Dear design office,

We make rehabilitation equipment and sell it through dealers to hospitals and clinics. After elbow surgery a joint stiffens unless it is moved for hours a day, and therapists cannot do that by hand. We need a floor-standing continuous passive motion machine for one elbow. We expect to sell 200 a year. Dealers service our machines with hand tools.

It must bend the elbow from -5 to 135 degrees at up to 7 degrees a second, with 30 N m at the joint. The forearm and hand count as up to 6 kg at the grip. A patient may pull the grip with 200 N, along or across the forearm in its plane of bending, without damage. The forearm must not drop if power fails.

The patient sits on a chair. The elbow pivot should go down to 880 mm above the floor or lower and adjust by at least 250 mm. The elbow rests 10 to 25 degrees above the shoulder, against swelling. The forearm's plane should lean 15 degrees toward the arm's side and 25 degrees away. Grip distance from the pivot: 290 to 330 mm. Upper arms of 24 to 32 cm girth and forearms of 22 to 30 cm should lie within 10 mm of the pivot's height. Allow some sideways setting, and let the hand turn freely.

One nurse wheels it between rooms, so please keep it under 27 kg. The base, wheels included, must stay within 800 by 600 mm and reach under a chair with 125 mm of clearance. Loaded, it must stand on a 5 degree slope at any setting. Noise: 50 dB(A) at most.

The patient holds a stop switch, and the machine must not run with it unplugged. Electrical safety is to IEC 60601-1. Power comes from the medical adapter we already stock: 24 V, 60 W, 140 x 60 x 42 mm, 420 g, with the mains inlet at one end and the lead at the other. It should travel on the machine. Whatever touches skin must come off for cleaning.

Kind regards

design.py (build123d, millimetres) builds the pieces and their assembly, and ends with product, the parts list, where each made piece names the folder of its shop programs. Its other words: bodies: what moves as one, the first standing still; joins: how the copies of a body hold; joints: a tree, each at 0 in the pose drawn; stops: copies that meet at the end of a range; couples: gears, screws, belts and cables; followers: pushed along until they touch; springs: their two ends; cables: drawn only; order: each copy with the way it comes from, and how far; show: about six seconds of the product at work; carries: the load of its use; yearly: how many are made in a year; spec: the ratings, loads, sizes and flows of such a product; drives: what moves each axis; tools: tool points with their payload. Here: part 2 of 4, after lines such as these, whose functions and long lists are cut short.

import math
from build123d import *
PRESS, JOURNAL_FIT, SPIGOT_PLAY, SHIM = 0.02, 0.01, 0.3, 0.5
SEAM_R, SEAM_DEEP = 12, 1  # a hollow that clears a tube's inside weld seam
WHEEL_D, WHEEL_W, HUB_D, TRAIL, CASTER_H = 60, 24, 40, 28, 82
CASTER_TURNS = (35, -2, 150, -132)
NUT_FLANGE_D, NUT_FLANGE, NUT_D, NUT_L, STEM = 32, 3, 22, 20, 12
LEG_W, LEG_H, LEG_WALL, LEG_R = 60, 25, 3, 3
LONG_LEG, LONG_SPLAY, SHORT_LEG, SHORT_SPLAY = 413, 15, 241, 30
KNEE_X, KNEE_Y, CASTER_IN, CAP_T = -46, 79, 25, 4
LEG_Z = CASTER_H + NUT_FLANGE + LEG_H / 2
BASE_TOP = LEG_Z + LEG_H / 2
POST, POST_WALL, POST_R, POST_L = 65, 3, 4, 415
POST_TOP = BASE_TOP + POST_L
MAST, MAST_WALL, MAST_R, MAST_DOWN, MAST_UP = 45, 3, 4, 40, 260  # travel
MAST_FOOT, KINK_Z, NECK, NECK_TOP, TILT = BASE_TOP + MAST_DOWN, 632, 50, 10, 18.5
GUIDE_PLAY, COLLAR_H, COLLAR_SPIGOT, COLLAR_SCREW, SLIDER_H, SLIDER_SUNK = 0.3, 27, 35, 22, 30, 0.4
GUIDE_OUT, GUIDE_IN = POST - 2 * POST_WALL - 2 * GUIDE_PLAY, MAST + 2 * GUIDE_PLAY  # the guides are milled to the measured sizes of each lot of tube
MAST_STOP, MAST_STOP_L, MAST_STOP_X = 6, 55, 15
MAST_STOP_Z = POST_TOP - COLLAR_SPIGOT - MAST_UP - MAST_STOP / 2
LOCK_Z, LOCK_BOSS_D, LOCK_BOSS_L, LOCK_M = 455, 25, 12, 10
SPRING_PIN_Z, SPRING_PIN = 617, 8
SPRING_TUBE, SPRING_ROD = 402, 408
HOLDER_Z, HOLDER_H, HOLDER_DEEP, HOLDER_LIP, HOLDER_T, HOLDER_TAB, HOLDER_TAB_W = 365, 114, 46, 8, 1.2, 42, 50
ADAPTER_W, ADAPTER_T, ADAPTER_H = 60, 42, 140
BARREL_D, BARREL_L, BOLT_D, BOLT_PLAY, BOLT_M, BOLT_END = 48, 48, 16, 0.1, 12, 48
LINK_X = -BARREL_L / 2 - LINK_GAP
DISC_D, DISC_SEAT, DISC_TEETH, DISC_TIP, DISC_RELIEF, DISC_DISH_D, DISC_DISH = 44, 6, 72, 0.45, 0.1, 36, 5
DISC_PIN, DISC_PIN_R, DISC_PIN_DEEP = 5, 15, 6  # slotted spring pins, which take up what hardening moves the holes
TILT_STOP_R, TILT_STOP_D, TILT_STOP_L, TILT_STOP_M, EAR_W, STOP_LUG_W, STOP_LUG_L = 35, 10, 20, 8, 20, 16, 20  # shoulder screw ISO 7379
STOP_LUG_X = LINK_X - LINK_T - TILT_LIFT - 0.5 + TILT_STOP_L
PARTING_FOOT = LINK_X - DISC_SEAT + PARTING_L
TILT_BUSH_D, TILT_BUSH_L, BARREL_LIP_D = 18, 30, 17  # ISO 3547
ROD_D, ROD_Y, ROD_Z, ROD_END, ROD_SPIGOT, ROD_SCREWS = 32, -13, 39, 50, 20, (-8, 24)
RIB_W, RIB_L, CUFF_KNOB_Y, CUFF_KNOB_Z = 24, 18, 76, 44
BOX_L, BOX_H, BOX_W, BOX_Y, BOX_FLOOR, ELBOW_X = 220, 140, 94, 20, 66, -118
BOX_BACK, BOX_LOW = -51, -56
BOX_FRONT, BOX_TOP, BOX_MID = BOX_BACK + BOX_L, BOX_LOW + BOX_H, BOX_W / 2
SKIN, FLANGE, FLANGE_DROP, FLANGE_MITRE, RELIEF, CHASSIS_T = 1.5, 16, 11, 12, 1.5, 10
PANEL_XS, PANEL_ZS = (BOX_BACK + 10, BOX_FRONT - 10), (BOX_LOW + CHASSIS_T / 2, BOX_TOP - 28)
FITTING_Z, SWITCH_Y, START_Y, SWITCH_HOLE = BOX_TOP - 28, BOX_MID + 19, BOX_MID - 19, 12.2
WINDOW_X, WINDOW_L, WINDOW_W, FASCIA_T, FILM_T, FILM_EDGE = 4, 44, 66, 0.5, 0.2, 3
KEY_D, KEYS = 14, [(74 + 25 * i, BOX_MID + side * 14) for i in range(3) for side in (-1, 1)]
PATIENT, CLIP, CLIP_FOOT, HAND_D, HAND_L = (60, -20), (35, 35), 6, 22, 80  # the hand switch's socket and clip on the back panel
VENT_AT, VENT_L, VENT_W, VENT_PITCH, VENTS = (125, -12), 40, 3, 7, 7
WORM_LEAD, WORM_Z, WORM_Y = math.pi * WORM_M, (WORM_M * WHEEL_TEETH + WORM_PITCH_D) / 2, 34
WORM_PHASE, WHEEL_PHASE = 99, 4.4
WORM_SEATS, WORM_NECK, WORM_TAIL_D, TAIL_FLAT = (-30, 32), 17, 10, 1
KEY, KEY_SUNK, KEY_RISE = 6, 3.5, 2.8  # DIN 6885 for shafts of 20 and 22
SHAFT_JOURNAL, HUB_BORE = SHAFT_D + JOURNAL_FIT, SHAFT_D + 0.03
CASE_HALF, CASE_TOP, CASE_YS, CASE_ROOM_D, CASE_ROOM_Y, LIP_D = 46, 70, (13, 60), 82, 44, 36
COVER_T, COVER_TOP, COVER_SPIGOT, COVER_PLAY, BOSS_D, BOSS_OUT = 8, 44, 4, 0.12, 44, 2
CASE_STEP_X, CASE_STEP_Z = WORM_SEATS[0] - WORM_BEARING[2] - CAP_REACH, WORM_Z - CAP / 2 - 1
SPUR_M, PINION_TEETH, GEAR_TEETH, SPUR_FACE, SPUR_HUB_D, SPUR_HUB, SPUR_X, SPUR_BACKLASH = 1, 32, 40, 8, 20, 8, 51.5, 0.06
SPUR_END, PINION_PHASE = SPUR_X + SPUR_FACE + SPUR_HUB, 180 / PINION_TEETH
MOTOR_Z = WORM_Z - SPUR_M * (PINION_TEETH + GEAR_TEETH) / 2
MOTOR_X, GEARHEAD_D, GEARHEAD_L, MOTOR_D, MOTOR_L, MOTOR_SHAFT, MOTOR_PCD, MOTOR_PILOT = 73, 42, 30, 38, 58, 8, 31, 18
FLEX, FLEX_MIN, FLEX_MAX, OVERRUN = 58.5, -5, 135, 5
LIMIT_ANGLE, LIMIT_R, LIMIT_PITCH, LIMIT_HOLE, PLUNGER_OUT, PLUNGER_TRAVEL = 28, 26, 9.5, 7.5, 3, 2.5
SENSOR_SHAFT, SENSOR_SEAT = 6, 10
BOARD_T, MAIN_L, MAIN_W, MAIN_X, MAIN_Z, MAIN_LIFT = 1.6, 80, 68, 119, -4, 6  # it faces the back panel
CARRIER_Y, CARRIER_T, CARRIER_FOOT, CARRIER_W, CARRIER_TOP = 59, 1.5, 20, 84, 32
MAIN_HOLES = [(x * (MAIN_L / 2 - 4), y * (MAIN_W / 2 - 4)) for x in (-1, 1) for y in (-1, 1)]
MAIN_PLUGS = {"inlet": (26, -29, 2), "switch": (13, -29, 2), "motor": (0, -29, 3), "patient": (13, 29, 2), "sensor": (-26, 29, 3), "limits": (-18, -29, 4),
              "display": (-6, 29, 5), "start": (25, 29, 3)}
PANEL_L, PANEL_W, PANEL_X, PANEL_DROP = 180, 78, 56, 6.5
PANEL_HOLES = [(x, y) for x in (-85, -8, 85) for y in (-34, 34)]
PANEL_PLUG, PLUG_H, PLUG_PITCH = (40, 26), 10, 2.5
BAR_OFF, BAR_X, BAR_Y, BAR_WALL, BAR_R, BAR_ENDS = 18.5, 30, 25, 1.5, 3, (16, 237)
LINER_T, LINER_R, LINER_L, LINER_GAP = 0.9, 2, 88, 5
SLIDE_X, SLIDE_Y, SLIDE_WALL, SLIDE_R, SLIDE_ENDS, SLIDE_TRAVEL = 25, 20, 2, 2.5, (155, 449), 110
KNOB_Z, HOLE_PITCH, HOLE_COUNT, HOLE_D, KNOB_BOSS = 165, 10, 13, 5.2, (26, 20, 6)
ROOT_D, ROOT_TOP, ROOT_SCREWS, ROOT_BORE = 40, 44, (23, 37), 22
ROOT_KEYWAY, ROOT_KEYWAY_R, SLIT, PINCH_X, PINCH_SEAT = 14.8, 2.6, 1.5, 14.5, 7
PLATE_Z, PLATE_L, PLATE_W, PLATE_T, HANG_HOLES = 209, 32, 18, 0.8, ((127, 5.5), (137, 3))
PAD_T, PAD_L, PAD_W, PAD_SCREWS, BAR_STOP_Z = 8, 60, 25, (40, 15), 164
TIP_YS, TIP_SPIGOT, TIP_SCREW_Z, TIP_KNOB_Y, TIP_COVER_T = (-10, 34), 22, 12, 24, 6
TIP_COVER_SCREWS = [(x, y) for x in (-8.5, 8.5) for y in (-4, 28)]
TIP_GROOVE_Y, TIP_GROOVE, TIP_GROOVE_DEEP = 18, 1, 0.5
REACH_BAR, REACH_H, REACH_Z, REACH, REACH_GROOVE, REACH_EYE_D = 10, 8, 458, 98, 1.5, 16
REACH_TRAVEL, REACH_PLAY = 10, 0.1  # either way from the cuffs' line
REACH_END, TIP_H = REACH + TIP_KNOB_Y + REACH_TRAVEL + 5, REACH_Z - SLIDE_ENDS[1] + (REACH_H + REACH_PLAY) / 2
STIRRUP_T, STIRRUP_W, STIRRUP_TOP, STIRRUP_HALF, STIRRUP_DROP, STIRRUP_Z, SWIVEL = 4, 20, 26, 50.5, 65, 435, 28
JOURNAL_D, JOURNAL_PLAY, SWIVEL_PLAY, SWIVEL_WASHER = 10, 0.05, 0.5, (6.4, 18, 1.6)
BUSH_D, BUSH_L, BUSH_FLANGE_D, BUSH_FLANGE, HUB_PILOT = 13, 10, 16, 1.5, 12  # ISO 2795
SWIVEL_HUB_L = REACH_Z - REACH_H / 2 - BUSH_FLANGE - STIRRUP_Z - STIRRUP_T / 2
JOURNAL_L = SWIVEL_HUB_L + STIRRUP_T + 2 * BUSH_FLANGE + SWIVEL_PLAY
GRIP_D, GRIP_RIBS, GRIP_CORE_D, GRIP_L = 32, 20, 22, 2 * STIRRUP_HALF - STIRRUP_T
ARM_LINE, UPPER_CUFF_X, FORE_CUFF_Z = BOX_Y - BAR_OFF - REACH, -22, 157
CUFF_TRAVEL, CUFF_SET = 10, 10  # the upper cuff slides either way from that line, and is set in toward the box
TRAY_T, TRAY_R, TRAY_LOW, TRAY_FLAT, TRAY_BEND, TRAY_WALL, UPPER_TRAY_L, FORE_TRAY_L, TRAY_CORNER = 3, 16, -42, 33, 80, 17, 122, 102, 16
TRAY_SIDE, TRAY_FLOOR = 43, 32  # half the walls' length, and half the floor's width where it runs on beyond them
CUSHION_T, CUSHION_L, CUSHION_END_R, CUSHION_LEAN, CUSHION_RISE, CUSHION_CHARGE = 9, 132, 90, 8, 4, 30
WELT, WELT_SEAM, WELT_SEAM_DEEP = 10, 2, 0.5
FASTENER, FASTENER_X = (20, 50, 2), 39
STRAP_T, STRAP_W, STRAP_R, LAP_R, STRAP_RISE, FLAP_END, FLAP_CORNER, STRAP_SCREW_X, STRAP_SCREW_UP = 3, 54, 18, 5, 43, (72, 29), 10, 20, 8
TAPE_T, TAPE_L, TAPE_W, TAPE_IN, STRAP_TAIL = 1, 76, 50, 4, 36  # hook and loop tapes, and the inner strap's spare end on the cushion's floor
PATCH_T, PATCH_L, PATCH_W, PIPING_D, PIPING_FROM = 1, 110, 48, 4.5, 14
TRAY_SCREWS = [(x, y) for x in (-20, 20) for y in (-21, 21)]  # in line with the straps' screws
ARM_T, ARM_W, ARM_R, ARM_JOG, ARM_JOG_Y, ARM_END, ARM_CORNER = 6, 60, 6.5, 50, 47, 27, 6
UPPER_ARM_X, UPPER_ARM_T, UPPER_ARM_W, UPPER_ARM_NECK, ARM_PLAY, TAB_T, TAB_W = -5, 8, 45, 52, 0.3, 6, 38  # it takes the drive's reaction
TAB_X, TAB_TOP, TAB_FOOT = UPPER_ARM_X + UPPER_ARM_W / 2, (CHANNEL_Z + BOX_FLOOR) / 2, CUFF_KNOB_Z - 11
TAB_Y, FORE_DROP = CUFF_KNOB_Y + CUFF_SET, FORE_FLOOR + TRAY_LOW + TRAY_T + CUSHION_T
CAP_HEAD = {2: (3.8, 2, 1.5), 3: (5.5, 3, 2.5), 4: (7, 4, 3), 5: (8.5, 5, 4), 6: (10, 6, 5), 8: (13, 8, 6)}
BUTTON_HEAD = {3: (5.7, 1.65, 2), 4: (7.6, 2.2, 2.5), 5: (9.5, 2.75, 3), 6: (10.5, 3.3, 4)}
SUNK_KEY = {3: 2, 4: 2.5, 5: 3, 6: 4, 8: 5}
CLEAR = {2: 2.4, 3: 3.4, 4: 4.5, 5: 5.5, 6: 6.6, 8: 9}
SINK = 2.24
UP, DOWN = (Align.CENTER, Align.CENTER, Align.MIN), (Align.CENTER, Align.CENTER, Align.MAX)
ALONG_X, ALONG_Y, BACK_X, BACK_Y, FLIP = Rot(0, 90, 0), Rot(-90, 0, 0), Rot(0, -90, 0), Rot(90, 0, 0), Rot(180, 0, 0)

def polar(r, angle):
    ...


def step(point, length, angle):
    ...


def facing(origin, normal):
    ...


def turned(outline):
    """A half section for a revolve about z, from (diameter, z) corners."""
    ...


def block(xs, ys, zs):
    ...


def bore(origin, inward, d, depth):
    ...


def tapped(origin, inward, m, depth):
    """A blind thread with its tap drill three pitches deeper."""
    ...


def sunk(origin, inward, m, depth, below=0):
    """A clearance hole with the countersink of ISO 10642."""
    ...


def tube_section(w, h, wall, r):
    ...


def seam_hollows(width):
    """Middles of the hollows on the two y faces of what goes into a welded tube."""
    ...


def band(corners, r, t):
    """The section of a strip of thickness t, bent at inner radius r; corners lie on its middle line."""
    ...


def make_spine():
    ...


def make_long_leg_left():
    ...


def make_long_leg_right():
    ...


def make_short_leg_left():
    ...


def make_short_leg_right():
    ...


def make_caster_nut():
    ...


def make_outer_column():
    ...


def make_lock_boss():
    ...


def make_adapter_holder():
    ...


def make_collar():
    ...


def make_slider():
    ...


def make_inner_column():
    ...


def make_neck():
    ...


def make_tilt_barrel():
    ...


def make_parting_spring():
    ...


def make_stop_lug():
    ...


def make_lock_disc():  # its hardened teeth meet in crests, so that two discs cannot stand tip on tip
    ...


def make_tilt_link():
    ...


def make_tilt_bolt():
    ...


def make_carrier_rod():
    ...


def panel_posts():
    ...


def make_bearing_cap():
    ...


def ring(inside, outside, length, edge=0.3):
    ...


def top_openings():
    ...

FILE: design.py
def make_hood():
    t, half = SKIN, BOX_W / 2 - SKIN
    back, front, top = BOX_BACK + t / 2, BOX_FRONT - t / 2, BOX_TOP - t / 2
    crown = BOX_TOP - 2 * t - FLANGE_DROP
    with BuildPart() as hood:
        extrude(Plane.XZ.offset(-BOX_MID) * band([(back, crown + RELIEF), (back, top), (front, top), (front, crown + RELIEF)], t, t), half, both=True)
        for x, way in ((back, 1), (front, -1)):
            tip, near, far = x + way * (FLANGE - t / 2), 1.5 * t, BOX_W - 1.5 * t
            extrude(Plane.XY.offset(BOX_LOW) * band([(tip, near), (x, near), (x, far), (tip, far)], t, t), crown - BOX_LOW, dir=(0, 0, 1))
            add(block((x - t / 2, x + t / 2), (3 * t, BOX_W - 3 * t), (crown, crown + RELIEF)))
            with BuildSketch(Plane.XZ):  # clears the brake's punch
                Polygon((tip, crown), (tip - way * FLANGE_MITRE, crown), (tip, crown - FLANGE_MITRE), align=None)
            extrude(amount=BOX_W, both=True, mode=Mode.SUBTRACT)
        extrude(Plane.XY.offset(BOX_TOP) * top_openings(), -t, mode=Mode.SUBTRACT)
        for x, y in panel_posts():
            add(bore((x, y, BOX_TOP), (0, 0, -1), 4.2, t), mode=Mode.SUBTRACT)
        for x in PANEL_XS:
            for z, d in zip(PANEL_ZS, (CLEAR[3], 4.2)):
                add(bore((x, 0, z), (0, 1, 0), d, BOX_W), mode=Mode.SUBTRACT)
        for y in (SWITCH_Y, START_Y):
            add(bore((BOX_FRONT, y, FITTING_Z), (-1, 0, 0), SWITCH_HOLE, t), mode=Mode.SUBTRACT)
    return hood.part


def panel_blank():
    with BuildSketch(mode=Mode.PRIVATE) as blank:
        with Locations((BOX_BACK + BOX_L / 2, BOX_LOW + BOX_H / 2)):
            RectangleRounded(BOX_L, BOX_H, 2 * SKIN)
        with Locations([(x, z) for x in PANEL_XS for z in PANEL_ZS]):
            Circle(CLEAR[3] / 2, mode=Mode.SUBTRACT)
    return blank.sketch


def make_bar_side_panel():
    with BuildPart() as panel:
        with BuildSketch():
            add(panel_blank())
            Circle((BOSS_D + 1) / 2, mode=Mode.SUBTRACT)
            with Locations((UPPER_ARM_X - ELBOW_X, BOX_LOW)):  # stands clear of the cuff's arm
                Rectangle(UPPER_ARM_W + 3, 2, mode=Mode.SUBTRACT)
        extrude(amount=SKIN)
    return panel.part


def make_back_panel():
    with BuildPart() as panel:
        with BuildSketch():
            add(panel_blank())
            with Locations(VENT_AT), GridLocations(VENT_PITCH, 0, VENTS, 1):  # for the buzzer's sound and the motor's heat
                SlotOverall(VENT_L, VENT_W, rotation=90, mode=Mode.SUBTRACT)
            for centre, d in ((PATIENT, 8.2), (CLIP, 4.2)):
                with Locations(centre):
                    Circle(d / 2, mode=Mode.SUBTRACT)
        extrude(amount=SKIN)
    return panel.part


def keypad_outline():
    with BuildSketch(mode=Mode.PRIVATE) as outline:
        with Locations((BOX_BACK + BOX_L / 2, BOX_MID)):
            RectangleRounded(BOX_L - 2 * FILM_EDGE, BOX_W - FILM_EDGE, 3)
    return outline.sketch


def make_keypad_fascia():  # it lies on the film, and frames the window and the six keys
    with BuildPart() as fascia:
        with BuildSketch():
            add(keypad_outline())
            add(top_openings(), mode=Mode.SUBTRACT)
        extrude(amount=FASCIA_T)
    return fascia.part


def make_keypad_film():  # one unbroken sheet that seals keys and window; it flexes into the hood's openings
    with BuildPart() as film:
        extrude(keypad_outline(), FILM_T)
    return film.part


def make_window():
    with BuildPart() as window:
        with BuildSketch():
            RectangleRounded(WINDOW_L, WINDOW_W, 2)
        extrude(amount=SKIN)
    return window.part


def board(length, width, holes):
    with BuildPart() as bare:
        with BuildSketch():
            Rectangle(length, width)
            with Locations(holes):
                Circle(3.2 / 2, mode=Mode.SUBTRACT)
        extrude(amount=BOARD_T)
    return bare.part


def make_main_board():
    return board(MAIN_L, MAIN_W, MAIN_HOLES)


def make_display_board():
    return board(PANEL_L, PANEL_W, PANEL_HOLES)


# Bar and grip

def make_root_block():
    spigot = (BAR_X - 2 * BAR_WALL - SPIGOT_PLAY, BAR_Y - 2 * BAR_WALL - SPIGOT_PLAY)
    with BuildPart() as root:
        with BuildSketch():
            Circle(ROOT_D / 2)
            corner = (-BAR_ENDS[0], BAR_X / 2)
            touch = polar(ROOT_D / 2, math.degrees(math.atan2(corner[1], corner[0]) - math.acos(ROOT_D / 2 / math.hypot(*corner))))
            Polygon(touch, corner, (corner[0], -corner[1]), (touch[0], -touch[1]), align=None)
            split(bisect_by=Plane.YZ.offset(-BAR_ENDS[0]))
        extrude(amount=BAR_Y / 2, both=True)
        with BuildSketch(Plane.YZ.offset(-BAR_ENDS[0])):
            RectangleRounded(*spigot, 2)
        extrude(amount=BAR_ENDS[0] - ROOT_TOP)
        chamfer(root.faces().sort_by(Axis.X)[0].edges(), 0.8)
        for _, z in seam_hollows(spigot[1]):
            add(bore((-BAR_ENDS[0], 0, z), (-1, 0, 0), 2 * SEAM_R, ROOT_TOP), mode=Mode.SUBTRACT)
        seat, floor = HUB_BORE, BAR_Y / 2 - ROOT_BORE
        revolve(turned([(0, floor), (seat, floor), (seat, BAR_Y / 2 - 0.5), (seat + 1, BAR_Y / 2), (0, BAR_Y / 2)]), Axis.Z, mode=Mode.SUBTRACT)
        with BuildSketch(Plane.XY.offset(floor)):  # a blind keyway, milled with round corners
            RectangleRounded(ROOT_KEYWAY, KEY, ROOT_KEYWAY_R, align=(Align.MAX, Align.CENTER))
        extrude(amount=ROOT_BORE, mode=Mode.SUBTRACT)
        # The hub is slit, and a screw from behind draws it shut on the shaft
        Box(ROOT_D, SLIT, BAR_Y, align=(Align.MIN, Align.CENTER, Align.CENTER), mode=Mode.SUBTRACT)
        for y, way, d in ((0, -1, 6), (0, 1, CLEAR[6]), (PINCH_SEAT, 1, CAP_HEAD[6][0] + 1)):
            add(bore((PINCH_X, y, 0), (0, way, 0), d, ROOT_D), mode=Mode.SUBTRACT)
        for x in ROOT_SCREWS:
            add(bore((-x, -BAR_X, 0), (0, 1, 0), 5, 2 * BAR_X), mode=Mode.SUBTRACT)
    return root.part


def make_outer_bar():
    with BuildPart() as bar:
        extrude(Plane.XY.offset(BAR_ENDS[0]) * tube_section(BAR_X, BAR_Y, BAR_WALL, BAR_R), BAR_ENDS[1] - BAR_ENDS[0])
        for z in ROOT_SCREWS:
            add(bore((-BAR_X, 0, z), (1, 0, 0), CLEAR[5], 2 * BAR_X), mode=Mode.SUBTRACT)
        for z, d in ((KNOB_Z, CLEAR[8]), *HANG_HOLES):
            add(bore((0, 0, z), (1, 0, 0), d, BAR_X), mode=Mode.SUBTRACT)
        add(bore((0, 0, BAR_STOP_Z), (-1, 0, 0), 6, BAR_X), mode=Mode.SUBTRACT)
    return bar.part


def liner_corners():
    x, y = (BAR_X - LINER_T) / 2 - BAR_WALL, (BAR_Y - LINER_T) / 2 - BAR_WALL
    return [(-LINER_GAP / 2, y), (-x, y), (-x, -y), (x, -y), (x, y), (LINER_GAP / 2, y)]


def make_bar_liner():  # the stop screw pegs it in the outer bar
    with BuildPart() as liner:
        extrude(Plane.XY.offset(BAR_ENDS[1]) * band(liner_corners(), LINER_R, LINER_T), LINER_L, dir=(0, 0, -1))
        add(bore((0, 0, KNOB_Z), (1, 0, 0), CLEAR[8], BAR_X), mode=Mode.SUBTRACT)
        add(bore((0, 0, BAR_STOP_Z), (-1, 0, 0), CLEAR[5], BAR_X), mode=Mode.SUBTRACT)
    return liner.part


def make_knob_boss():
    with BuildPart() as boss:
        Box(*KNOB_BOSS, align=UP)
        Cylinder(8 / 2, KNOB_BOSS[2], align=UP, mode=Mode.SUBTRACT)
    return boss.part


def lug_screws():
    """Along and across the bar: the cuff arm's four screws, then the bar's stop screw."""
    return [*[(a * PAD_SCREWS[0] / 2, b * PAD_SCREWS[1] / 2) for a in (-1, 1) for b in (-1, 1)], (BAR_STOP_Z - FORE_CUFF_Z, 0)]


def make_cuff_lug():
    with BuildPart() as lug:
        Box(PAD_L, PAD_W, PAD_T, align=UP)
        with Locations(lug_screws()):
            Cylinder(5 / 2, PAD_T, align=UP, mode=Mode.SUBTRACT)
    return lug.part


def make_rating_plate():
    with BuildPart() as plate:
        with BuildSketch():
            RectangleRounded(PLATE_L, PLATE_W, 2)
        extrude(amount=PLATE_T)
    return plate.part


def make_inner_bar():
    with BuildPart() as bar:
        extrude(Plane.XY.offset(SLIDE_ENDS[0]) * tube_section(SLIDE_X, SLIDE_Y, SLIDE_WALL, SLIDE_R), SLIDE_ENDS[1] - SLIDE_ENDS[0])
        with BuildSketch(Plane.YZ):
            with Locations([(0, KNOB_Z + k * HOLE_PITCH) for k in range(HOLE_COUNT)]):
                Circle(HOLE_D / 2)
        extrude(amount=SLIDE_X, mode=Mode.SUBTRACT)
        with BuildSketch(Plane.YZ):  # travel slot
            with Locations((0, BAR_STOP_Z + SLIDE_TRAVEL / 2)):
                SlotOverall(SLIDE_TRAVEL + 5.2, 5.4, rotation=90)
            with Locations((0, SLIDE_ENDS[1] - TIP_SCREW_Z)):
                Circle(CLEAR[5] / 2)
        extrude(amount=-SLIDE_X, mode=Mode.SUBTRACT)
    return bar.part


def tip_outline():
    with BuildSketch(mode=Mode.PRIVATE) as outline:
        with Locations((0, sum(TIP_YS) / 2)):
            RectangleRounded(SLIDE_X, TIP_YS[1] - TIP_YS[0], SLIDE_R)
    return outline.sketch


def tip_groove(height, across):
    """The groove round the tip's sides, and across its top if that is bare."""
    with BuildSketch(Plane.XZ.offset(-TIP_GROOVE_Y), mode=Mode.PRIVATE) as section:
        Rectangle(SLIDE_X, height, align=(Align.CENTER, Align.MIN))
        Rectangle(SLIDE_X - 2 * TIP_GROOVE_DEEP, height - TIP_GROOVE_DEEP * across, align=(Align.CENTER, Align.MIN), mode=Mode.SUBTRACT)
    return section.sketch


def make_tip_block():
    spigot, floor = (SLIDE_X - 2 * SLIDE_WALL - SPIGOT_PLAY, SLIDE_Y - 2 * SLIDE_WALL - SPIGOT_PLAY), TIP_H - REACH_H - REACH_PLAY
    with BuildPart() as tip:
        extrude(tip_outline(), TIP_H)
        with BuildSketch():
            RectangleRounded(*spigot, 2)
        extrude(amount=-TIP_SPIGOT)
        chamfer(tip.faces().sort_by(Axis.Z)[0].edges(), 0.8)
        with Locations(seam_hollows(spigot[1])):
            Cylinder(SEAM_R, TIP_SPIGOT, align=DOWN, mode=Mode.SUBTRACT)
        extrude(tip_groove(TIP_H, False), TIP_GROOVE, dir=(0, 1, 0), mode=Mode.SUBTRACT)
        with Locations((0, 0, floor)):  # the grip slide's guide
            Box(REACH_BAR + REACH_PLAY, 2 * TIP_YS[1], TIP_H, align=UP, mode=Mode.SUBTRACT)
        add(bore((0, TIP_KNOB_Y, 0), (0, 0, 1), 5, floor), mode=Mode.SUBTRACT)
        for x, y in TIP_COVER_SCREWS:
            add(tapped((x, y, TIP_H), (0, 0, -1), 3, 7), mode=Mode.SUBTRACT)
        add(tapped((-spigot[0] / 2, 0, -TIP_SCREW_Z), (1, 0, 0), 5, 10), mode=Mode.SUBTRACT)
    return tip.part


def make_tip_cover():
    with BuildPart() as cover:
        extrude(tip_outline(), TIP_COVER_T)
        extrude(tip_groove(TIP_COVER_T, True), TIP_GROOVE, dir=(0, 1, 0), mode=Mode.SUBTRACT)
        for x, y in TIP_COVER_SCREWS:
            add(sunk((x, y, TIP_COVER_T), (0, 0, -1), 3, TIP_COVER_T), mode=Mode.SUBTRACT)
    return cover.part


def make_grip_slide():
    half = REACH_H / 2
    with BuildPart() as slide:
        with BuildSketch() as outline:
            Circle(REACH_EYE_D / 2)
            Rectangle(REACH_BAR, REACH_END, align=(Align.CENTER, Align.MIN))
            fillet([v for v in outline.vertices() if 1 < v.Y < REACH_EYE_D], 5.1)
        extrude(amount=half, both=True)
        with Locations((0, 0, -half)):  # the grip's journal
            Cylinder((JOURNAL_D - JOURNAL_PLAY) / 2, JOURNAL_L, align=DOWN)
        chamfer(slide.faces().sort_by(Axis.Z)[0].edges(), 0.3)
        with BuildSketch(Plane.XY.offset(-half)):  # the knob's tip runs in it
            with Locations((0, REACH + TIP_KNOB_Y)):
                SlotOverall(2 * REACH_TRAVEL + 5.2, 5.4, rotation=90)
        extrude(amount=REACH_GROOVE, mode=Mode.SUBTRACT)
        add(tapped((0, 0, -half - JOURNAL_L), (0, 0, 1), 6, 13), mode=Mode.SUBTRACT)
    return slide.part


def stirrup_corners():
    knee, end = STIRRUP_TOP - STIRRUP_HALF, -STIRRUP_DROP - STIRRUP_W / 2
    return [(-STIRRUP_HALF, end), (-STIRRUP_HALF, knee), (-STIRRUP_TOP, 0), (STIRRUP_TOP, 0), (STIRRUP_HALF, knee), (STIRRUP_HALF, end)]


def make_stirrup():
    with BuildPart() as stirrup:
        extrude(Plane.YZ * band(stirrup_corners(), 4, STIRRUP_T), STIRRUP_W / 2, both=True)
        fillet(stirrup.edges().filter_by(Axis.Y).group_by(Axis.Z)[0], STIRRUP_W / 2 - 1)
        Cylinder(BUSH_D / 2, 2 * STIRRUP_T, mode=Mode.SUBTRACT)
        add(bore((0, -GRIP_L, -STIRRUP_DROP), (0, 1, 0), CLEAR[6], 2 * GRIP_L), mode=Mode.SUBTRACT)
    return stirrup.part


def make_swivel_hub():  # welded on the stirrup, and reamed in line with it for the two bushes
    with BuildPart() as hub:
        Cylinder(REACH_EYE_D / 2, SWIVEL_HUB_L, align=UP)
        Cylinder(BUSH_D / 2, SWIVEL_HUB_L, align=UP, mode=Mode.SUBTRACT)
    return hub.part


def make_grip_core():
    with BuildPart() as core:
        Cylinder(GRIP_CORE_D / 2, GRIP_L)
        chamfer(core.edges().filter_by(GeomType.CIRCLE), 1)
        for side in (-1, 1):
            add(tapped((0, 0, side * GRIP_L / 2), (0, 0, -side), 6, 15), mode=Mode.SUBTRACT)
    return core.part


# Cuffs

def on_wall(out, up):
    """A point at the tray's +y wall: out from its outer face, up from the end of its bend."""
    centre = (TRAY_FLAT, TRAY_LOW + TRAY_T + TRAY_R)
    return step(step(centre, TRAY_R + TRAY_T + out, TRAY_BEND - 90), up, TRAY_BEND)


def trough(out, up):
    """Corners of a line that runs parallel to the tray's outside."""
    y, z = on_wall(out, up)
    low = TRAY_LOW - out
    foot = y - (z - low) / math.tan(math.radians(TRAY_BEND))
    return [(-y, z), (-foot, low), (foot, low), (y, z)]


def strap_screws():
    """The outer strap's screws have their heads outside; the inner strap's have them inside, clear of the forearm cuff's arm."""
    y, z = on_wall(STRAP_T, STRAP_SCREW_UP)
    sides = ((-1, Pos()), (1, Pos(0, 0, -STRAP_T - TRAY_T) * FLIP))
    return [Pos(x, side * y, z) * Rot(-side * (180 - TRAY_BEND), 0, 0) * turn for side, turn in sides for x in (-STRAP_SCREW_X, STRAP_SCREW_X)]


def tray(length):
    """Its walls and its longer floor all end inside the cushion's rounded ends."""
    tip = TRAY_FLOOR - (length / 2 - TRAY_SIDE)
    end = [(TRAY_SIDE, -TRAY_FLOOR), (length / 2, -tip), (length / 2, tip), (TRAY_SIDE, TRAY_FLOOR)]
    with BuildPart() as shell:
        extrude(Plane.YZ * band(trough(-TRAY_T / 2, TRAY_WALL), TRAY_R, TRAY_T), TRAY_SIDE, both=True)
        with BuildSketch(Plane.XY.offset(TRAY_LOW)):
            Polygon(*end, *[(-x, -y) for x, y in end], align=None)
        extrude(amount=TRAY_T)
        fillet([e for e in shell.edges().filter_by(GeomType.LINE) if abs(e.length - TRAY_T) < 0.01 and e.center().Z > on_wall(0, TRAY_WALL - 1)[1]], TRAY_CORNER)
        for x, y in TRAY_SCREWS:
            add(bore((x, y, TRAY_LOW), (0, 0, 1), CLEAR[5], TRAY_T), mode=Mode.SUBTRACT)
        for place in strap_screws():
            add(place * bore((0, 0, 0), (0, 0, -1), CLEAR[4], 8), mode=Mode.SUBTRACT)
    return shell.part


def make_upper_tray():
    return tray(UPPER_TRAY_L)


def make_forearm_tray():
    return tray(FORE_TRAY_L)


def cushion_pockets():
    """Room in the cushion's back for the tray's screws, the straps' screws and nuts, and the hook and loop fasteners."""
    back, (length, width, depth) = TRAY_LOW + TRAY_T, FASTENER
    recess = Solid.extrude_taper(Face.make_rect(length + 2, width + 2), (0, 0, depth), 20)
    return [*[Solid.make_cone(6.5, 5.5, 3, Plane((x, y, back))) for x, y in TRAY_SCREWS], *[Pos(side * FASTENER_X, 0, back) * recess for side in (-1, 1)],
            *[place * bore((0, 0, 3), (0, 0, -1), 9, 3 + STRAP_T + TRAY_T + 4.2) for place in strap_screws()]]


def make_cushion():  # moulded with a leather-like skin
    low, rim = TRAY_LOW + TRAY_T, on_wall(-TRAY_T - CUSHION_T / 2, TRAY_WALL + CUSHION_RISE)[1]
    lining, ends = trough(-TRAY_T - CUSHION_T, TRAY_WALL + 20), [Rot(0, 0, turn) * Pos(CUSHION_L / 2 - CUSHION_END_R, 0, 0) for turn in (0, 180)]
    with BuildPart() as cushion:
        extrude(Plane.YZ * band(trough(-TRAY_T - CUSHION_T / 2, TRAY_WALL + 20), TRAY_R - CUSHION_T, CUSHION_T), CUSHION_L, both=True)
        with BuildSketch(Plane.XZ, mode=Mode.PRIVATE) as side:
            Polygon((0, low - 0.5), (CUSHION_END_R, low - 0.5), (CUSHION_END_R - CUSHION_LEAN, rim), (0, rim), align=None)
            fillet(side.vertices().group_by(Axis.Y)[-1].sort_by(Axis.X)[-1], 12)
        dome = revolve(side.sketch, Axis.Z, mode=Mode.PRIVATE)
        for end in ends:
            add(end * Rot(0, 0, 90) * dome, mode=Mode.INTERSECT)
        inside = Plane.YZ * band(trough(-TRAY_T - CUSHION_T + 0.05, TRAY_WALL + 20), TRAY_R - CUSHION_T, 0.1)
        on_lining = lambda e: all(inside.distance_to(Vector(0, p.Y, p.Z)) < 0.01 for p in (e @ 0, e @ 0.5, e @ 1))
        lengthwise = lambda e: e.geom_type == GeomType.LINE and abs((e % 0).X) > 0.99 and e.center().Z < rim - 0.1
        fillet([e for e in cushion.edges() if on_lining(e) and not lengthwise(e)], 5)
        # A seam runs across each rounded end, parallel to its welted edge
        skin = extrude(Plane.YZ * band(lining, TRAY_R - CUSHION_T - WELT_SEAM_DEEP, 2 * WELT_SEAM_DEEP), CUSHION_L, both=True, mode=Mode.PRIVATE)
        foot, head = 2 * (CUSHION_END_R - WELT), 2 * (CUSHION_END_R - WELT - CUSHION_LEAN)
        seam = revolve(turned([(foot - WELT_SEAM, low), (foot + WELT_SEAM, low), (head + WELT_SEAM, rim + 1), (head - WELT_SEAM, rim + 1)]), Axis.Z, 120, mode=Mode.PRIVATE)
        for end in ends:
            add(skin & end * Rot(0, 0, -60) * seam, mode=Mode.SUBTRACT)
        add(cushion_pockets(), mode=Mode.SUBTRACT)
    return cushion.part


def flap_corners():
    start, knee = on_wall(STRAP_T / 2, 0), on_wall(STRAP_T / 2, STRAP_RISE)
    return [(-start[0], start[1]), (-knee[0], knee[1]), FLAP_END]


def flap_slope():
    _, knee, end = flap_corners()
    return math.degrees(math.atan2(end[1] - knee[1], end[0] - knee[0]))


def lap_corners():
    """The inner strap laps the whole hook tape on an arm of 36 cm girth; its spare end lies tucked along the cushion."""
    fold = step(step(FLAP_END, STRAP_T + 2 * TAPE_T, flap_slope() - 90), -3, flap_slope())
    foot = trough(-TRAY_T - CUSHION_T - TAPE_T - STRAP_T / 2 - 0.3, 0)[1]
    across, wall = math.tan(math.radians(flap_slope())), math.tan(math.radians(TRAY_BEND))
    rise = (fold[1] - foot[1] - across * (fold[0] - foot[0])) / (1 + across / wall)
    return [on_wall(STRAP_T / 2, 0), on_wall(STRAP_T / 2, TRAY_WALL + 4), fold, (foot[0] - rise / wall, foot[1] + rise), foot, step(foot, STRAP_TAIL, 0)]


def strap(corners, r):
    with BuildPart() as piece:
        extrude(Plane.YZ * band(corners, r, STRAP_T), STRAP_W / 2, both=True)
        fillet([e for e in piece.edges().filter_by(GeomType.LINE) if math.dist((e.center().Y, e.center().Z), corners[-1]) < 0.01 and e.length < 2 * STRAP_T], FLAP_CORNER)
        for place in strap_screws():
            add(place * bore((0, 0, 0), (0, 0, -1), CLEAR[4], 8), mode=Mode.SUBTRACT)
    return piece.part


def make_outer_strap():
    return strap(flap_corners(), STRAP_R)


def make_inner_strap():
    return strap(lap_corners(), LAP_R)


def make_strap_patch():
    with BuildPart() as patch:
        with BuildSketch():
            RectangleRounded(PATCH_W, PATCH_L, 6)
        extrude(amount=PATCH_T)
    return patch.part


def forearm_corners():
    """The arm's middle line in the cuff's frame: under the tray, through a jog, to the bar's lug."""
    low, high = TRAY_LOW - ARM_T / 2, FORE_DROP - BAR_X / 2 - PAD_T - ARM_T / 2
    return [(-ARM_END, low), (ARM_JOG_Y, low), (ARM_JOG_Y + (high - low) / math.tan(math.radians(ARM_JOG)), high), (REACH + PAD_W / 2, high)]


def make_upper_cuff_arm():  # a flat plate under the tray, whose shank slides in the saddle
    back, front = (UPPER_ARM_X - UPPER_CUFF_X + side * UPPER_ARM_W / 2 for side in (-1, 1))
    end = TAB_Y + TAB_W / 2 - ARM_LINE - CUFF_SET
    with BuildPart() as arm:
        with BuildSketch() as outline:
            Polygon((-ARM_W / 2, -ARM_END), (front, -ARM_END), (front, end), (back, end), (back, UPPER_ARM_NECK), (-ARM_W / 2, ARM_END), align=None)
            fillet([v for v in outline.vertices() if v.Y < end - 1], ARM_CORNER)
            with Locations(TRAY_SCREWS):
                Circle(5 / 2, mode=Mode.SUBTRACT)
        extrude(amount=UPPER_ARM_T)
    return arm.part


def make_cuff_arm_tab():
    with BuildPart() as tab:
        with BuildSketch() as outline:
            with Locations((0, TAB_FOOT - CUFF_KNOB_Z)):
                Rectangle(TAB_W, TAB_TOP - TAB_FOOT, align=(Align.CENTER, Align.MIN))
            fillet(outline.vertices().group_by(Axis.Y)[0], 4)
            SlotOverall(2 * CUFF_TRAVEL + 6.2, CLEAR[6], mode=Mode.SUBTRACT)
        extrude(amount=TAB_T)
    return tab.part


def make_forearm_cuff_arm():
    with BuildPart() as arm:
        extrude(Plane.YZ * band(forearm_corners(), ARM_R, ARM_T), ARM_W / 2, both=True)
        fillet(arm.edges().filter_by(Axis.Z), ARM_CORNER)
        for x, y in TRAY_SCREWS:
            add(bore((x, y, TRAY_LOW), (0, 0, -1), 5, ARM_T), mode=Mode.SUBTRACT)
        for x, y in lug_screws():
            add(bore((-x, REACH + y, 0), (0, 0, -1), CLEAR[5], -TRAY_LOW), mode=Mode.SUBTRACT)
    return arm.part


# Bought parts

def hex_socket(z, key, depth):
    with BuildSketch(Plane.XY.offset(z), mode=Mode.PRIVATE) as section:
        RegularPolygon(key / 2, 6, major_radius=False)
    return Solid.extrude(section.sketch.face(), (0, 0, -depth))


def socket_screw(outline, key, depth):
    with BuildPart() as screw:
        revolve(turned(outline), Axis.Z)
        add(hex_socket(outline[-1][1], key, depth), mode=Mode.SUBTRACT)
    return screw.part


def shank(m, length):
    return [(0, -length), (0.8 * m, -length), (m, 0.1 * m - length)]


def make_cap_screw(m, length):
    d, h, key = CAP_HEAD[m]
    return socket_screw([*shank(m, length), (m, 0), (d, 0), (d, 0.9 * h), (d - 0.2 * h, h), (0, h)], key, 0.55 * h)


def make_button_screw(m, length):
    d, h, key = BUTTON_HEAD[m]
    with BuildPart() as screw:
        with BuildSketch(Plane.XZ):
            with BuildLine():
                Polyline((0.6 * key + 0.1, h), (0, h), *[(r / 2, z) for r, z in shank(m, length)], (m / 2, 0), (d / 2, 0), (d / 2, 0.15 * h))
                RadiusArc((d / 2, 0.15 * h), (0.6 * key + 0.1, h), -0.6 * d)
            make_face()
        revolve(axis=Axis.Z)
        add(hex_socket(h, key, 0.6 * h), mode=Mode.SUBTRACT)
    return screw.part


def make_sunk_screw(m, length):
    return socket_screw([*shank(m, length), (m, -(SINK - 1) * m / 2), (SINK * m, 0), (0, 0)], SUNK_KEY[m], 0.4 * m)


def make_set_screw(m, length):
    return socket_screw([(0, -length), (m, -length), (m, 0), (0, 0)], m / 2, 0.5 * m)


def make_shoulder_screw():
    return socket_screw([*shank(TILT_STOP_M, TILT_STOP_L + 13), (TILT_STOP_M, -TILT_STOP_L), (TILT_STOP_D, -TILT_STOP_L), (TILT_STOP_D, 0), (16, 0), (16, 6.3), (14.6, 7), (0, 7)], 5, 4)


def make_nut(m, flats, height):
    with BuildPart() as nut:
        with BuildSketch():
            RegularPolygon(flats / 2, 6, major_radius=False)
            Circle(m / 2, mode=Mode.SUBTRACT)
        extrude(amount=height)
    return nut.part


def make_round(*outline):
    with BuildPart() as part:
        revolve(turned(outline), Axis.Z)
    return part.part


def make_washer(inside, outside, t):
    return make_round((inside, 0), (outside, 0), (outside, t), (inside, t))

def make_swivel_bush():
    """Its flange stands on z = 0."""
    d, end = BUSH_D + 2 * PRESS, BUSH_FLANGE - BUSH_L
    return make_round((JOURNAL_D, end), (d - 0.6, end), (d, end + 0.3), (d, 0), (BUSH_FLANGE_D, 0), (BUSH_FLANGE_D, BUSH_FLANGE), (JOURNAL_D, BUSH_FLANGE))


def make_dowel(d, length):
    return make_round((0, 0), (d - 1, 0), (d, 0.5), (d, length - 0.5), (d - 1, length), (0, length))


def make_spring_pin(d, length):  # as it sits in its holes
    with BuildPart() as pin:
        add(ring(0.6 * d, d + 2 * PRESS, length, 0.5))
        Box(d, 0.5, length, align=(Align.MIN, Align.CENTER, Align.MIN), mode=Mode.SUBTRACT)
    return pin.part


def make_inner_ring(bearing):
    return make_washer(bearing[0], bearing[3], bearing[2])


def make_outer_ring(bearing):
    return ring(bearing[3] + 0.2, bearing[1], bearing[2])


def make_key(length):
    with BuildPart() as key:
        with BuildSketch(Plane.YZ):
            SlotOverall(length, KEY, rotation=90)
        extrude(amount=KEY)
    return key.part


def make_half_round_key(length):
    with BuildPart() as key:
        add(make_key(2 * length))
        split(bisect_by=Plane.XY, keep=Keep.BOTTOM)
    return key.part


def make_end_cap():
    with BuildPart() as cap:
        with BuildSketch(Plane.YZ):
            RectangleRounded(LEG_W, LEG_H, LEG_R)
        extrude(amount=CAP_T)
        chamfer(cap.faces().sort_by(Axis.X)[-1].edges(), 1)
        extrude(Plane.YZ * tube_section(LEG_W - 2 * LEG_WALL + 0.06, LEG_H - 2 * LEG_WALL + 0.06, 2, 1), -10, dir=(1, 0, 0))
    return cap.part


def make_caster_stem():
    return make_round((0, CASTER_H - 13), (20, CASTER_H - 13), (20, CASTER_H - 11), (14, CASTER_H - 11), (14, CASTER_H - 5), (42, CASTER_H - 5), (42, CASTER_H - 3), (36, CASTER_H),
                      (STEM, CASTER_H), (STEM, CASTER_H + 17), (STEM - 2, CASTER_H + 18), (0, CASTER_H + 18))


def make_caster_fork():
    top, axle, half, t = CASTER_H - 5.1, WHEEL_D / 2, WHEEL_W / 2 + 4, 2.5
    with BuildPart() as fork:
        with BuildSketch(Plane.XZ) as side:
            Polygon((-21, top - 4), (-21, top - 11), (TRAIL - 5, axle - 8), (TRAIL + 7, axle - 8), (TRAIL + 14, axle + 23), (TRAIL + 27, axle + 26), (TRAIL + 27, top - 8), (22, top - 4), align=None)
            fillet(side.vertices().group_by(Axis.Y)[0], 6)
        extrude(amount=half, both=True)
        fillet(fork.edges().filter_by(Axis.Z).group_by(Axis.X)[0], 6)
        add(block((-14, TRAIL + 30), (t - half, half - t), (0, top - 10)), mode=Mode.SUBTRACT)
        revolve(turned([(0, top - 10), (40, top - 10), (44, top - 6), (44, top - 2), (41, top), (0, top)]), Axis.Z)
        revolve(turned([(0, top - 12), (20.2, top - 12), (20.2, top - 5.8), (14.1, top - 5.8), (14.1, top), (0, top)]), Axis.Z, mode=Mode.SUBTRACT)
        pin = revolve(turned([(0, -half - 3), (9, -half - 3), (12, -half), (8, -half), (8, half), (12, half), (9, half + 3), (0, half + 3)]), Axis.Z, mode=Mode.PRIVATE)
        add(Pos(TRAIL, 0, axle) * ALONG_Y * pin)
    return fork.part


def make_brake_pedal():
    x, z = TRAIL + 27, CASTER_H - 18
    with BuildPart() as pedal:
        extrude(Plane.XZ * band([(x + 4, z + 14), (x + 6, z - 8), (x + 14, z - 26)], 8, 3), 14, both=True)
        add(block((x, x + 5), (-WHEEL_W / 2 - 4, WHEEL_W / 2 + 4), (z - 6, z + 4)))
    return pedal.part


def make_caster_hub():
    w = WHEEL_W / 2
    return make_round((8.1, -w - 1.3), (16, -w - 1.3), (18, 4 - w), (HUB_D - 6, 4 - w), (HUB_D - 4, -w), (HUB_D, -w), (HUB_D, w), (HUB_D - 4, w), (HUB_D - 6, w - 4), (18, w - 4), (16, w + 1.3), (8.1, w + 1.3))


def make_caster_tyre():
    with BuildPart() as tyre:
        Cylinder(WHEEL_D / 2, WHEEL_W)
        fillet(tyre.edges().filter_by(GeomType.CIRCLE), 7)
        Cylinder(HUB_D / 2, WHEEL_W, mode=Mode.SUBTRACT)
    return tyre.part


def make_knob(d, height, lobes, flute, neck_d, neck, m, stud, dog=0):
    """A fluted knob on z = 0, its stud pointing down."""
    with BuildPart() as knob:
        with Locations((0, 0, neck)):
            Cylinder(d / 2, height, align=UP)
        fillet(knob.edges().filter_by(GeomType.CIRCLE), height / 4)
        with PolarLocations(d / 2 + flute / 2, lobes):
            Cylinder(flute, neck + height, align=UP, mode=Mode.SUBTRACT)
        Cylinder(neck_d / 2, neck, align=UP)
        Cylinder(m / 2, stud, align=DOWN)
        if dog:
            Cylinder((HOLE_D - 0.2) / 2, stud + dog, align=DOWN)
    return knob.part


def make_clamp_lever():
    with BuildPart() as lever:
        revolve(turned([(0, 26), (BOLT_M, 26), (BOLT_M, 0), (18, 0), (18, 21), (22, 22), (24, 50), (21, 55), (12, 57), (0, 57)]), Axis.Z)
        add(hex_socket(57, 5, 3), mode=Mode.SUBTRACT)
        for along, size in ((4, (17, 21)), (80, (9, 13))):
            with BuildSketch(Plane.YZ.offset(along)):
                with Locations((0, 45 + along * math.tan(math.radians(24)))):
                    RectangleRounded(size[1], size[0], 4)
        loft()
        fillet(lever.faces().sort_by(Axis.X)[-1].edges(), 2.5)
    return lever.part


def make_spring_tube():
    with BuildPart() as tube:
        revolve(turned([(10.1, -SPRING_TUBE), (22, -SPRING_TUBE), (22, -18), (12, -14), (0, -14), (0, -22), (19, -22), (19, 20 - SPRING_TUBE), (10.1, 20 - SPRING_TUBE)]), Axis.Z)
        with BuildSketch(Plane.XZ):
            Circle(8)
            Rectangle(12, 15, align=(Align.CENTER, Align.MAX))
            Circle(SPRING_PIN / 2 + 0.05, mode=Mode.SUBTRACT)
        extrude(amount=5, both=True)
    return tube.part


def make_spring_rod():
    return make_round((0, -15), (8, -15), (8, 0), (16, 0), (16, 4), (10, 4), (10, SPRING_ROD - 10), (18.9, SPRING_ROD - 10), (18.9, SPRING_ROD), (0, SPRING_ROD))


def make_adapter():
    with BuildPart() as adapter:
        Box(ADAPTER_W, ADAPTER_T, ADAPTER_H, align=UP)
        fillet(adapter.edges(), 3)
        Box(24, 16, 16, align=UP, mode=Mode.SUBTRACT)  # IEC 60320 C18 inlet
        with Locations((-8, 0, ADAPTER_H)):
            Cone(6, 4, 18, align=UP)
        with Locations([(-8, 0, ADAPTER_H + z) for z in (6, 10, 14)]):  # ribs of the lead's strain relief
            add(make_washer(7, 14, 1.5), mode=Mode.SUBTRACT)
    return adapter.part


def make_gearmotor():
    end = GEARHEAD_L + MOTOR_L
    with BuildPart() as motor:
        revolve(turned([(MOTOR_SHAFT + 0.05, -3), (MOTOR_PILOT, -3), (MOTOR_PILOT, 0), (GEARHEAD_D, 0), (GEARHEAD_D, GEARHEAD_L), (MOTOR_D, GEARHEAD_L), (MOTOR_D, end - 1), (MOTOR_D - 2, end),
                        (12, end), (12, end + 3), (0, end + 3), (0, 14.1), (MOTOR_SHAFT + 0.05, 14.1)]), Axis.Z)
        with PolarLocations(MOTOR_PCD / 2, 4, 45):
            Cylinder(2, 9, align=UP, mode=Mode.SUBTRACT)
        with Locations((13, 0, end), (-13, 0, end)):
            Box(0.6, 4, 4, align=UP)
    return motor.part


def make_gearmotor_shaft():
    with BuildPart() as shaft:
        add(bore((0, 0, SPUR_X + 1 - MOTOR_X), (0, 0, 1), MOTOR_SHAFT - 0.02, MOTOR_X - SPUR_X + 13))
        add(block((MOTOR_SHAFT / 2 - TAIL_FLAT, MOTOR_SHAFT), (-MOTOR_SHAFT, MOTOR_SHAFT), (-30, -5)), mode=Mode.SUBTRACT)
    return shaft.part


def make_angle_sensor():
    with BuildPart() as sensor:
        revolve(turned([(SENSOR_SHAFT + 0.05, -7), (10, -7), (10, 0), (22, 0), (22, 12.5), (0, 12.5), (0, 6.1), (SENSOR_SHAFT + 0.05, 6.1)]), Axis.Z)
        with Locations([(x, 13, 9) for x in (-4, 0, 4)]):
            Box(2, 7, 0.6)
    return sensor.part


def make_limit_switch():
    with BuildPart() as switch:
        add(block((0, 10.2), (-10, 10), (0, 6.4)))
        add(block((0, 2 + PLUNGER_TRAVEL), (-1.55, 1.55), (1.65, 4.75)), mode=Mode.SUBTRACT)
        with Locations([(LIMIT_HOLE, side * LIMIT_PITCH / 2, 0) for side in (-1, 1)]):
            Cylinder(CLEAR[2] / 2, 6.4, align=UP, mode=Mode.SUBTRACT)
        with Locations([(11.7, y, 3.2) for y in (-8, 8)]):
            Box(3, 0.6, 2)
    return switch.part


def make_limit_plunger():
    with BuildPart() as plunger:
        with BuildSketch(Plane.XY.offset(1.7)):
            with Locations((1.5 - PLUNGER_OUT, 0)):
                Circle(1.5)
                Rectangle(PLUNGER_OUT + 0.5, 3, align=(Align.MIN, Align.CENTER))
        extrude(amount=3)
    return plunger.part


def make_hand_switch():
    with BuildPart() as switch:
        Cylinder(HAND_D / 2, HAND_L)
        fillet(switch.edges().filter_by(GeomType.CIRCLE), 3)
        revolve(turned([(0, -HAND_L / 2 - 12), (6, -HAND_L / 2 - 12), (10, -HAND_L / 2), (14, HAND_L / 2), (14, HAND_L / 2 + 4), (11, HAND_L / 2 + 5), (0, HAND_L / 2 + 5)]), Axis.Z)
    return switch.part


def make_hand_switch_clip():
    middle = CLIP_FOOT + HAND_D / 2
    with BuildPart() as clip:
        with BuildSketch(Plane.YZ):
            Rectangle(12, middle, align=(Align.CENTER, Align.MIN))
            with Locations((0, middle)):
                Circle(HAND_D / 2 + 1.5)
                Circle(HAND_D / 2 - 0.04, mode=Mode.SUBTRACT)
                Rectangle(HAND_D - 3, HAND_D, align=(Align.CENTER, Align.MIN), mode=Mode.SUBTRACT)
        extrude(amount=8, both=True)
        Cylinder(CLEAR[3] / 2, middle, align=UP, mode=Mode.SUBTRACT)
        add(bore((0, 0, 2), (0, 0, 1), 7, middle), mode=Mode.SUBTRACT)
    return clip.part


def make_locking_socket():
    return make_round((0, -13), (6.5, -13), (6.5, -8), (8, -8), (8, 0), (10, 0), (10, 2), (8, 2), (8, 7), (5.6, 7), (5.6, -3), (0, -3))


def make_locking_plug():
    return make_round((0, -9.5), (5.5, -9.5), (5.5, 0), (8, 0), (8, -4.5), (11, -4.5), (11, 14), (6, 20), (0, 20))


def make_push_switch():
    with BuildPart() as switch:
        revolve(turned([(0, -18), (10, -18), (10, -10), (12, -10), (12, 0), (14, 0), (13, 1.5), (9, 1.5), (9, 3), (0, 3)]), Axis.Z)
        with Locations((0, 3, -18), (0, -3, -18)):
            Box(2.8, 0.6, 5, align=DOWN)
    return switch.part


def make_lcd():
    with BuildPart() as lcd:
        Box(WINDOW_L + 10, WINDOW_W + 6, PANEL_DROP, align=UP)
        with Locations((0, 0, PANEL_DROP)):  # the glass lies sunk in the bezel that bears the window
            Box(WINDOW_L - 4, WINDOW_W - 4, 0.8, align=DOWN, mode=Mode.SUBTRACT)
    return lcd.part


def make_key_switch():
    top = PANEL_DROP + SKIN
    with BuildPart() as key:
        Box(12, 12, 4, align=UP)
        revolve(turned([(0, 4), (6, 4), (6, 5), (KEY_D, 5), (KEY_D, top - 0.6), (6, top), (0, top)]), Axis.Z)
    return key.part


def make_plug(poles):
    with BuildPart() as plug:
        Box(PLUG_PITCH * poles + 2.4, 5.8, 7, align=UP)
        Box(PLUG_PITCH * poles + 0.8, 4.2, PLUG_H, align=UP)
        with Locations((0, -2.5, 7)):
            Box(1.6, 0.8, 2, align=UP)
    return plug.part


def make_tape(length, width, t):
    with BuildPart() as tape:
        Box(length, width, t, align=DOWN)
    return tape.part


def make_loop_tape():
    """It covers the inner strap's outer face, from the tray's rim to the strap's end."""
    _, *corners, end = lap_corners()
    with BuildPart() as tape:
        with BuildSketch(mode=Mode.PRIVATE) as skins:
            add(band([on_wall(STRAP_T / 2, TRAY_WALL - 2), *corners, step(end, -TAPE_IN, 0)], LAP_R - TAPE_T, STRAP_T + 2 * TAPE_T))
            add(band(lap_corners(), LAP_R, STRAP_T), mode=Mode.SUBTRACT)
        extrude(Plane.YZ * skins.faces().sort_by(SortBy.AREA)[-1], TAPE_W / 2, both=True)
    return tape.part


def make_strap_piping():
    """A cord round the flap's free edges, flush with its underside."""
    lift, side, slope = (PIPING_D - STRAP_T) / 2, STRAP_W / 2 + PIPING_D / 2, flap_slope()
    start, knee = on_wall(PIPING_D / 2, PIPING_FROM), flap_corners()[1]
    turn = 180 - TRAY_BEND - slope
    knee = step(knee, lift / math.cos(math.radians(turn / 2)), 90 + slope + turn / 2)
    end = step(step(FLAP_END, lift, slope + 90), PIPING_D / 2, slope)
    with BuildPart() as cord:
        with BuildLine() as path:
            FilletPolyline((side, -start[0], start[1]), (side, *knee), (side, *end), (-side, *end), (-side, *knee), (-side, -start[0], start[1]),
                           radius=[STRAP_R + PIPING_D / 2, FLAP_CORNER + PIPING_D / 2, FLAP_CORNER + PIPING_D / 2, STRAP_R + PIPING_D / 2])
        with BuildSketch(facing(path.wire() @ 0, path.wire() % 0)):
            Circle(PIPING_D / 2)
        sweep(path=path.wire())
    return cord.part


def make_grip():
    half = GRIP_L / 2 - 0.5
    with BuildPart() as grip:
        revolve(turned([(GRIP_CORE_D - 0.6, -half), (GRIP_D + 6, -half), (GRIP_D + 6, 4 - half), (GRIP_D, 8 - half), (GRIP_D, half - 8), (GRIP_D + 6, half - 4), (GRIP_D + 6, half), (GRIP_CORE_D - 0.6, half)]), Axis.Z)
        fillet(grip.edges().filter_by(GeomType.CIRCLE).filter_by(lambda e: e.radius > GRIP_D / 2 + 1), 1.5)
        with PolarLocations(GRIP_D / 2 + 0.4, GRIP_RIBS, 180 / GRIP_RIBS):
            Cylinder(1.2, 2 * half - 18, mode=Mode.SUBTRACT)
    return grip.part


# Frames
ELBOW_Z = BOX_FLOOR - BOX_LOW
HEAD = Pos(0, 0, KINK_Z) * Rot(0, TILT, 0) * Pos(0, 0, NECK)
BOX = HEAD * Pos(ELBOW_X, BOX_Y, ELBOW_Z)
SWING = BOX * Rot(0, FLEX - 90, 0)
BAR = SWING * Pos(0, -BAR_OFF, 0)
SHAFT = SWING * ALONG_Y * Rot(0, 0, 90)
WORM = BOX * Pos(0, WORM_Y, WORM_Z) * ALONG_X * Rot(0, 0, WORM_PHASE)
MOTOR = BOX * Pos(MOTOR_X, WORM_Y, MOTOR_Z) * ALONG_X
ROTOR = MOTOR * Rot(0, 0, PINION_PHASE)
MAIN = BOX * Pos(MAIN_X, CARRIER_Y + MAIN_LIFT, MAIN_Z) * ALONG_Y
PANEL = BOX * Pos(PANEL_X, BOX_MID, BOX_TOP - SKIN - PANEL_DROP - BOARD_T)
STIRRUP = BAR * Pos(0, -REACH, STIRRUP_Z) * Rot(0, 0, -SWIVEL)
CUFFS = [HEAD * Pos(UPPER_CUFF_X, ARM_LINE + CUFF_SET, BOX_FLOOR - ARM_PLAY - TRAY_LOW), BAR * Pos(-FORE_DROP, -REACH, FORE_CUFF_Z) * ALONG_X]
LEGS = [Pos(KNEE_X, side * KNEE_Y, LEG_Z) * Rot(0, 0, side * angle) for angle in (LONG_SPLAY, 180 - SHORT_SPLAY) for side in (1, -1)]
LEG_ENDS = [place * Pos(length, 0, 0) for place, length in zip(LEGS, (LONG_LEG, LONG_LEG, SHORT_LEG, SHORT_LEG))]
FEET = [Pos((place * Pos(-CASTER_IN, 0, -LEG_Z)).position) for place in LEG_ENDS]
CASTERS = [foot * Rot(0, 0, turn) for foot, turn in zip(FEET, CASTER_TURNS)]
WHEELS = [caster * Pos(TRAIL, 0, WHEEL_D / 2) * ALONG_Y for caster in CASTERS]
LIMITS = [BOX * Pos(0, CASE_YS[1], 0) * ALONG_Y * Rot(0, 0, 90 + side * LIMIT_ANGLE) * Pos(LIMIT_R, 0, 0) for side in (-1, 1)]
ADAPTER = Pos(0, -POST / 2 - HOLDER_T - ADAPTER_T / 2, HOLDER_Z - HOLDER_T)
CAPS = [BOX * Pos(x, WORM_Y, WORM_Z) * way for x, way in ((CASE_HALF, ALONG_X), (CASE_STEP_X, BACK_X))]
PATIENT_AT, CLIP_AT = (BOX * Pos(x, BOX_W, z) * ALONG_Y for x, z in (PATIENT, CLIP))
HAND = CLIP_AT * Pos(0, 0, CLIP_FOOT + HAND_D / 2) * ALONG_X

if __name__ == "__main__":
    caster_nut, end_cap, stem, fork, pedal, hub, tyre = make_caster_nut(), make_end_cap(), make_caster_stem(), make_caster_fork(), make_brake_pedal(), make_caster_hub(), make_caster_tyre()
    lock_disc, cushion, outer_strap, inner_strap, patch = make_lock_disc(), make_cushion(), make_outer_strap(), make_inner_strap(), make_strap_patch()
    limit_switch, key_switch, bearing_cap, loop_tape = make_limit_switch(), make_key_switch(), make_bearing_cap(), make_loop_tape()
    clinch_nut = make_round((3, -0.9), (4.2, -0.9), (4.2, 0), (6.3, 0), (6.3, 1.5), (3, 1.5))
    flap = Pos(0, *FLAP_END) * Rot(flap_slope(), 0, 0)
    patch_at, tape_at = flap * Pos(0, -PATCH_L / 2 - 4, STRAP_T / 2), flap * Pos(0, -TAPE_L / 2 - TAPE_IN, -STRAP_T / 2)
    panel_screws = [BOX * Pos(x, y, z) * way for z in PANEL_ZS for y, way in ((0, BACK_Y), (BOX_W, ALONG_Y)) for x in PANEL_XS]
    main_plug = lambda poles: [MAIN * Pos(x, y, BOARD_T) * make_plug(poles) for x, y, n in MAIN_PLUGS.values() if n == poles]
    lug_at, journal_end = BAR * Pos(-BAR_X / 2, 0, FORE_CUFF_Z) * BACK_X, BAR * Pos(0, -REACH, REACH_Z - REACH_H / 2 - JOURNAL_L) * FLIP
    assembly = Compound(children=[
        Pos(0, 0, LEG_Z) * make_spine(),  # Spine-1
        LEGS[0] * make_long_leg_left(),  # Long leg left-1
        LEGS[1] * make_long_leg_right(),  # Long leg right-1
        LEGS[2] * make_short_leg_left(),  # Short leg left-1
        LEGS[3] * make_short_leg_right(),  # Short leg right-1
        *[foot * Pos(0, 0, CASTER_H) * caster_nut for foot in FEET],  # Caster nut
        *[end * end_cap for end in LEG_ENDS],  # End cap
        *[foot * stem for foot in FEET],  # Caster stem
        *[place * fork for place in CASTERS],  # Caster fork
        *[place * pedal for place in CASTERS],  # Caster pedal
        *[place * hub for place in WHEELS],  # Caster hub
        *[place * tyre for place in WHEELS],  # Caster tyre
        Pos(0, 0, BASE_TOP) * make_outer_column(),  # Outer column-1
        Pos(-POST / 2, 0, LOCK_Z) * BACK_X * make_lock_boss(),  # Lock boss-1
        Pos(-MAST / 2 - 26, 0, LOCK_Z) * BACK_X * make_knob(40, 14, 7, 5, 18, 10, LOCK_M, 26),  # Column knob-1
        Pos(0, -POST / 2, HOLDER_Z) * make_adapter_holder(),  # Adapter holder-1
        ADAPTER * make_adapter(),  # Power adapter-1
        Pos(0, 0, POST_TOP) * make_collar(),  # Collar-1
        *[Pos(0, 0, POST_TOP - COLLAR_SCREW) * way * Pos(0, 0, POST / 2) * make_button_screw(3, 8) for way in (ALONG_X, BACK_X)],  # Collar screw
        Pos(0, 0, MAST_FOOT) * make_inner_column(),  # Inner column-1
        Pos(0, 0, MAST_FOOT) * make_slider(),  # Slider-1
        *[Pos(0, 0, MAST_FOOT + SLIDER_H / 2) * way * Pos(0, 0, GUIDE_OUT / 2 - SLIDER_SUNK) * make_sunk_screw(3, 10) for way in (ALONG_X, BACK_X)],  # Slider screw
        Pos(MAST_STOP_X, -MAST_STOP_L / 2, MAST_STOP_Z) * ALONG_Y * make_dowel(MAST_STOP, MAST_STOP_L),  # Column stop pin-1
        Pos(0, 0, SPRING_PIN_Z) * make_spring_tube(),  # Gas spring tube-1
        Pos(0, 0, BASE_TOP) * make_spring_rod(),  # Gas spring rod-1
        Pos(0, -MAST / 2, SPRING_PIN_Z) * ALONG_Y * make_dowel(SPRING_PIN, MAST),  # Gas spring pin-1
        Pos(0, 0, BASE_TOP - LEG_WALL) * FLIP * make_nut(8, 13, 6.8),  # Gas spring nut-1
        HEAD * make_neck(),  # Neck-1
        HEAD * ALONG_X * make_tilt_barrel(),  # Tilt barrel-1
        HEAD * Pos(STOP_LUG_X, 0, 0) * ALONG_X * make_stop_lug(),  # Stop lug-1
        HEAD * Pos(STOP_LUG_X - TILT_STOP_L, TILT_STOP_R, 0) * BACK_X * make_shoulder_screw(),  # Tilt stop screw-1
        HEAD * Pos(-BARREL_L / 2 + DISC_SEAT, 0, 0) * ALONG_X * FLIP * lock_disc,  # Lock disc-1
        HEAD * Pos(LINK_X - DISC_SEAT, 0, 0) * ALONG_X * lock_disc,  # Lock disc-2
        *[HEAD * Pos(x, 0, side * DISC_PIN_R) * ALONG_X * make_spring_pin(DISC_PIN, 10) for x in (-BARREL_L / 2 + DISC_SEAT - 5, LINK_X - DISC_SEAT - 5) for side in (-1, 1)],  # Disc pin
        HEAD * Pos(LINK_X, 0, 0) * ALONG_X * make_tilt_link(),  # Tilt link-1
        HEAD * ALONG_X * make_tilt_bolt(),  # Tilt bolt-1
        HEAD * Pos(0, ROD_Y, ROD_Z) * ALONG_X * make_carrier_rod(),  # Carrier rod-1
        HEAD * Pos(PARTING_FOOT, 0, 0) * ALONG_X * make_washer(BOLT_D, TILT_BUSH_D + 2 * PRESS, TILT_BUSH_L),  # Tilt bush-1
        HEAD * Pos(PARTING_FOOT, 0, 0) * BACK_X * make_parting_spring(),  # Parting spring-1
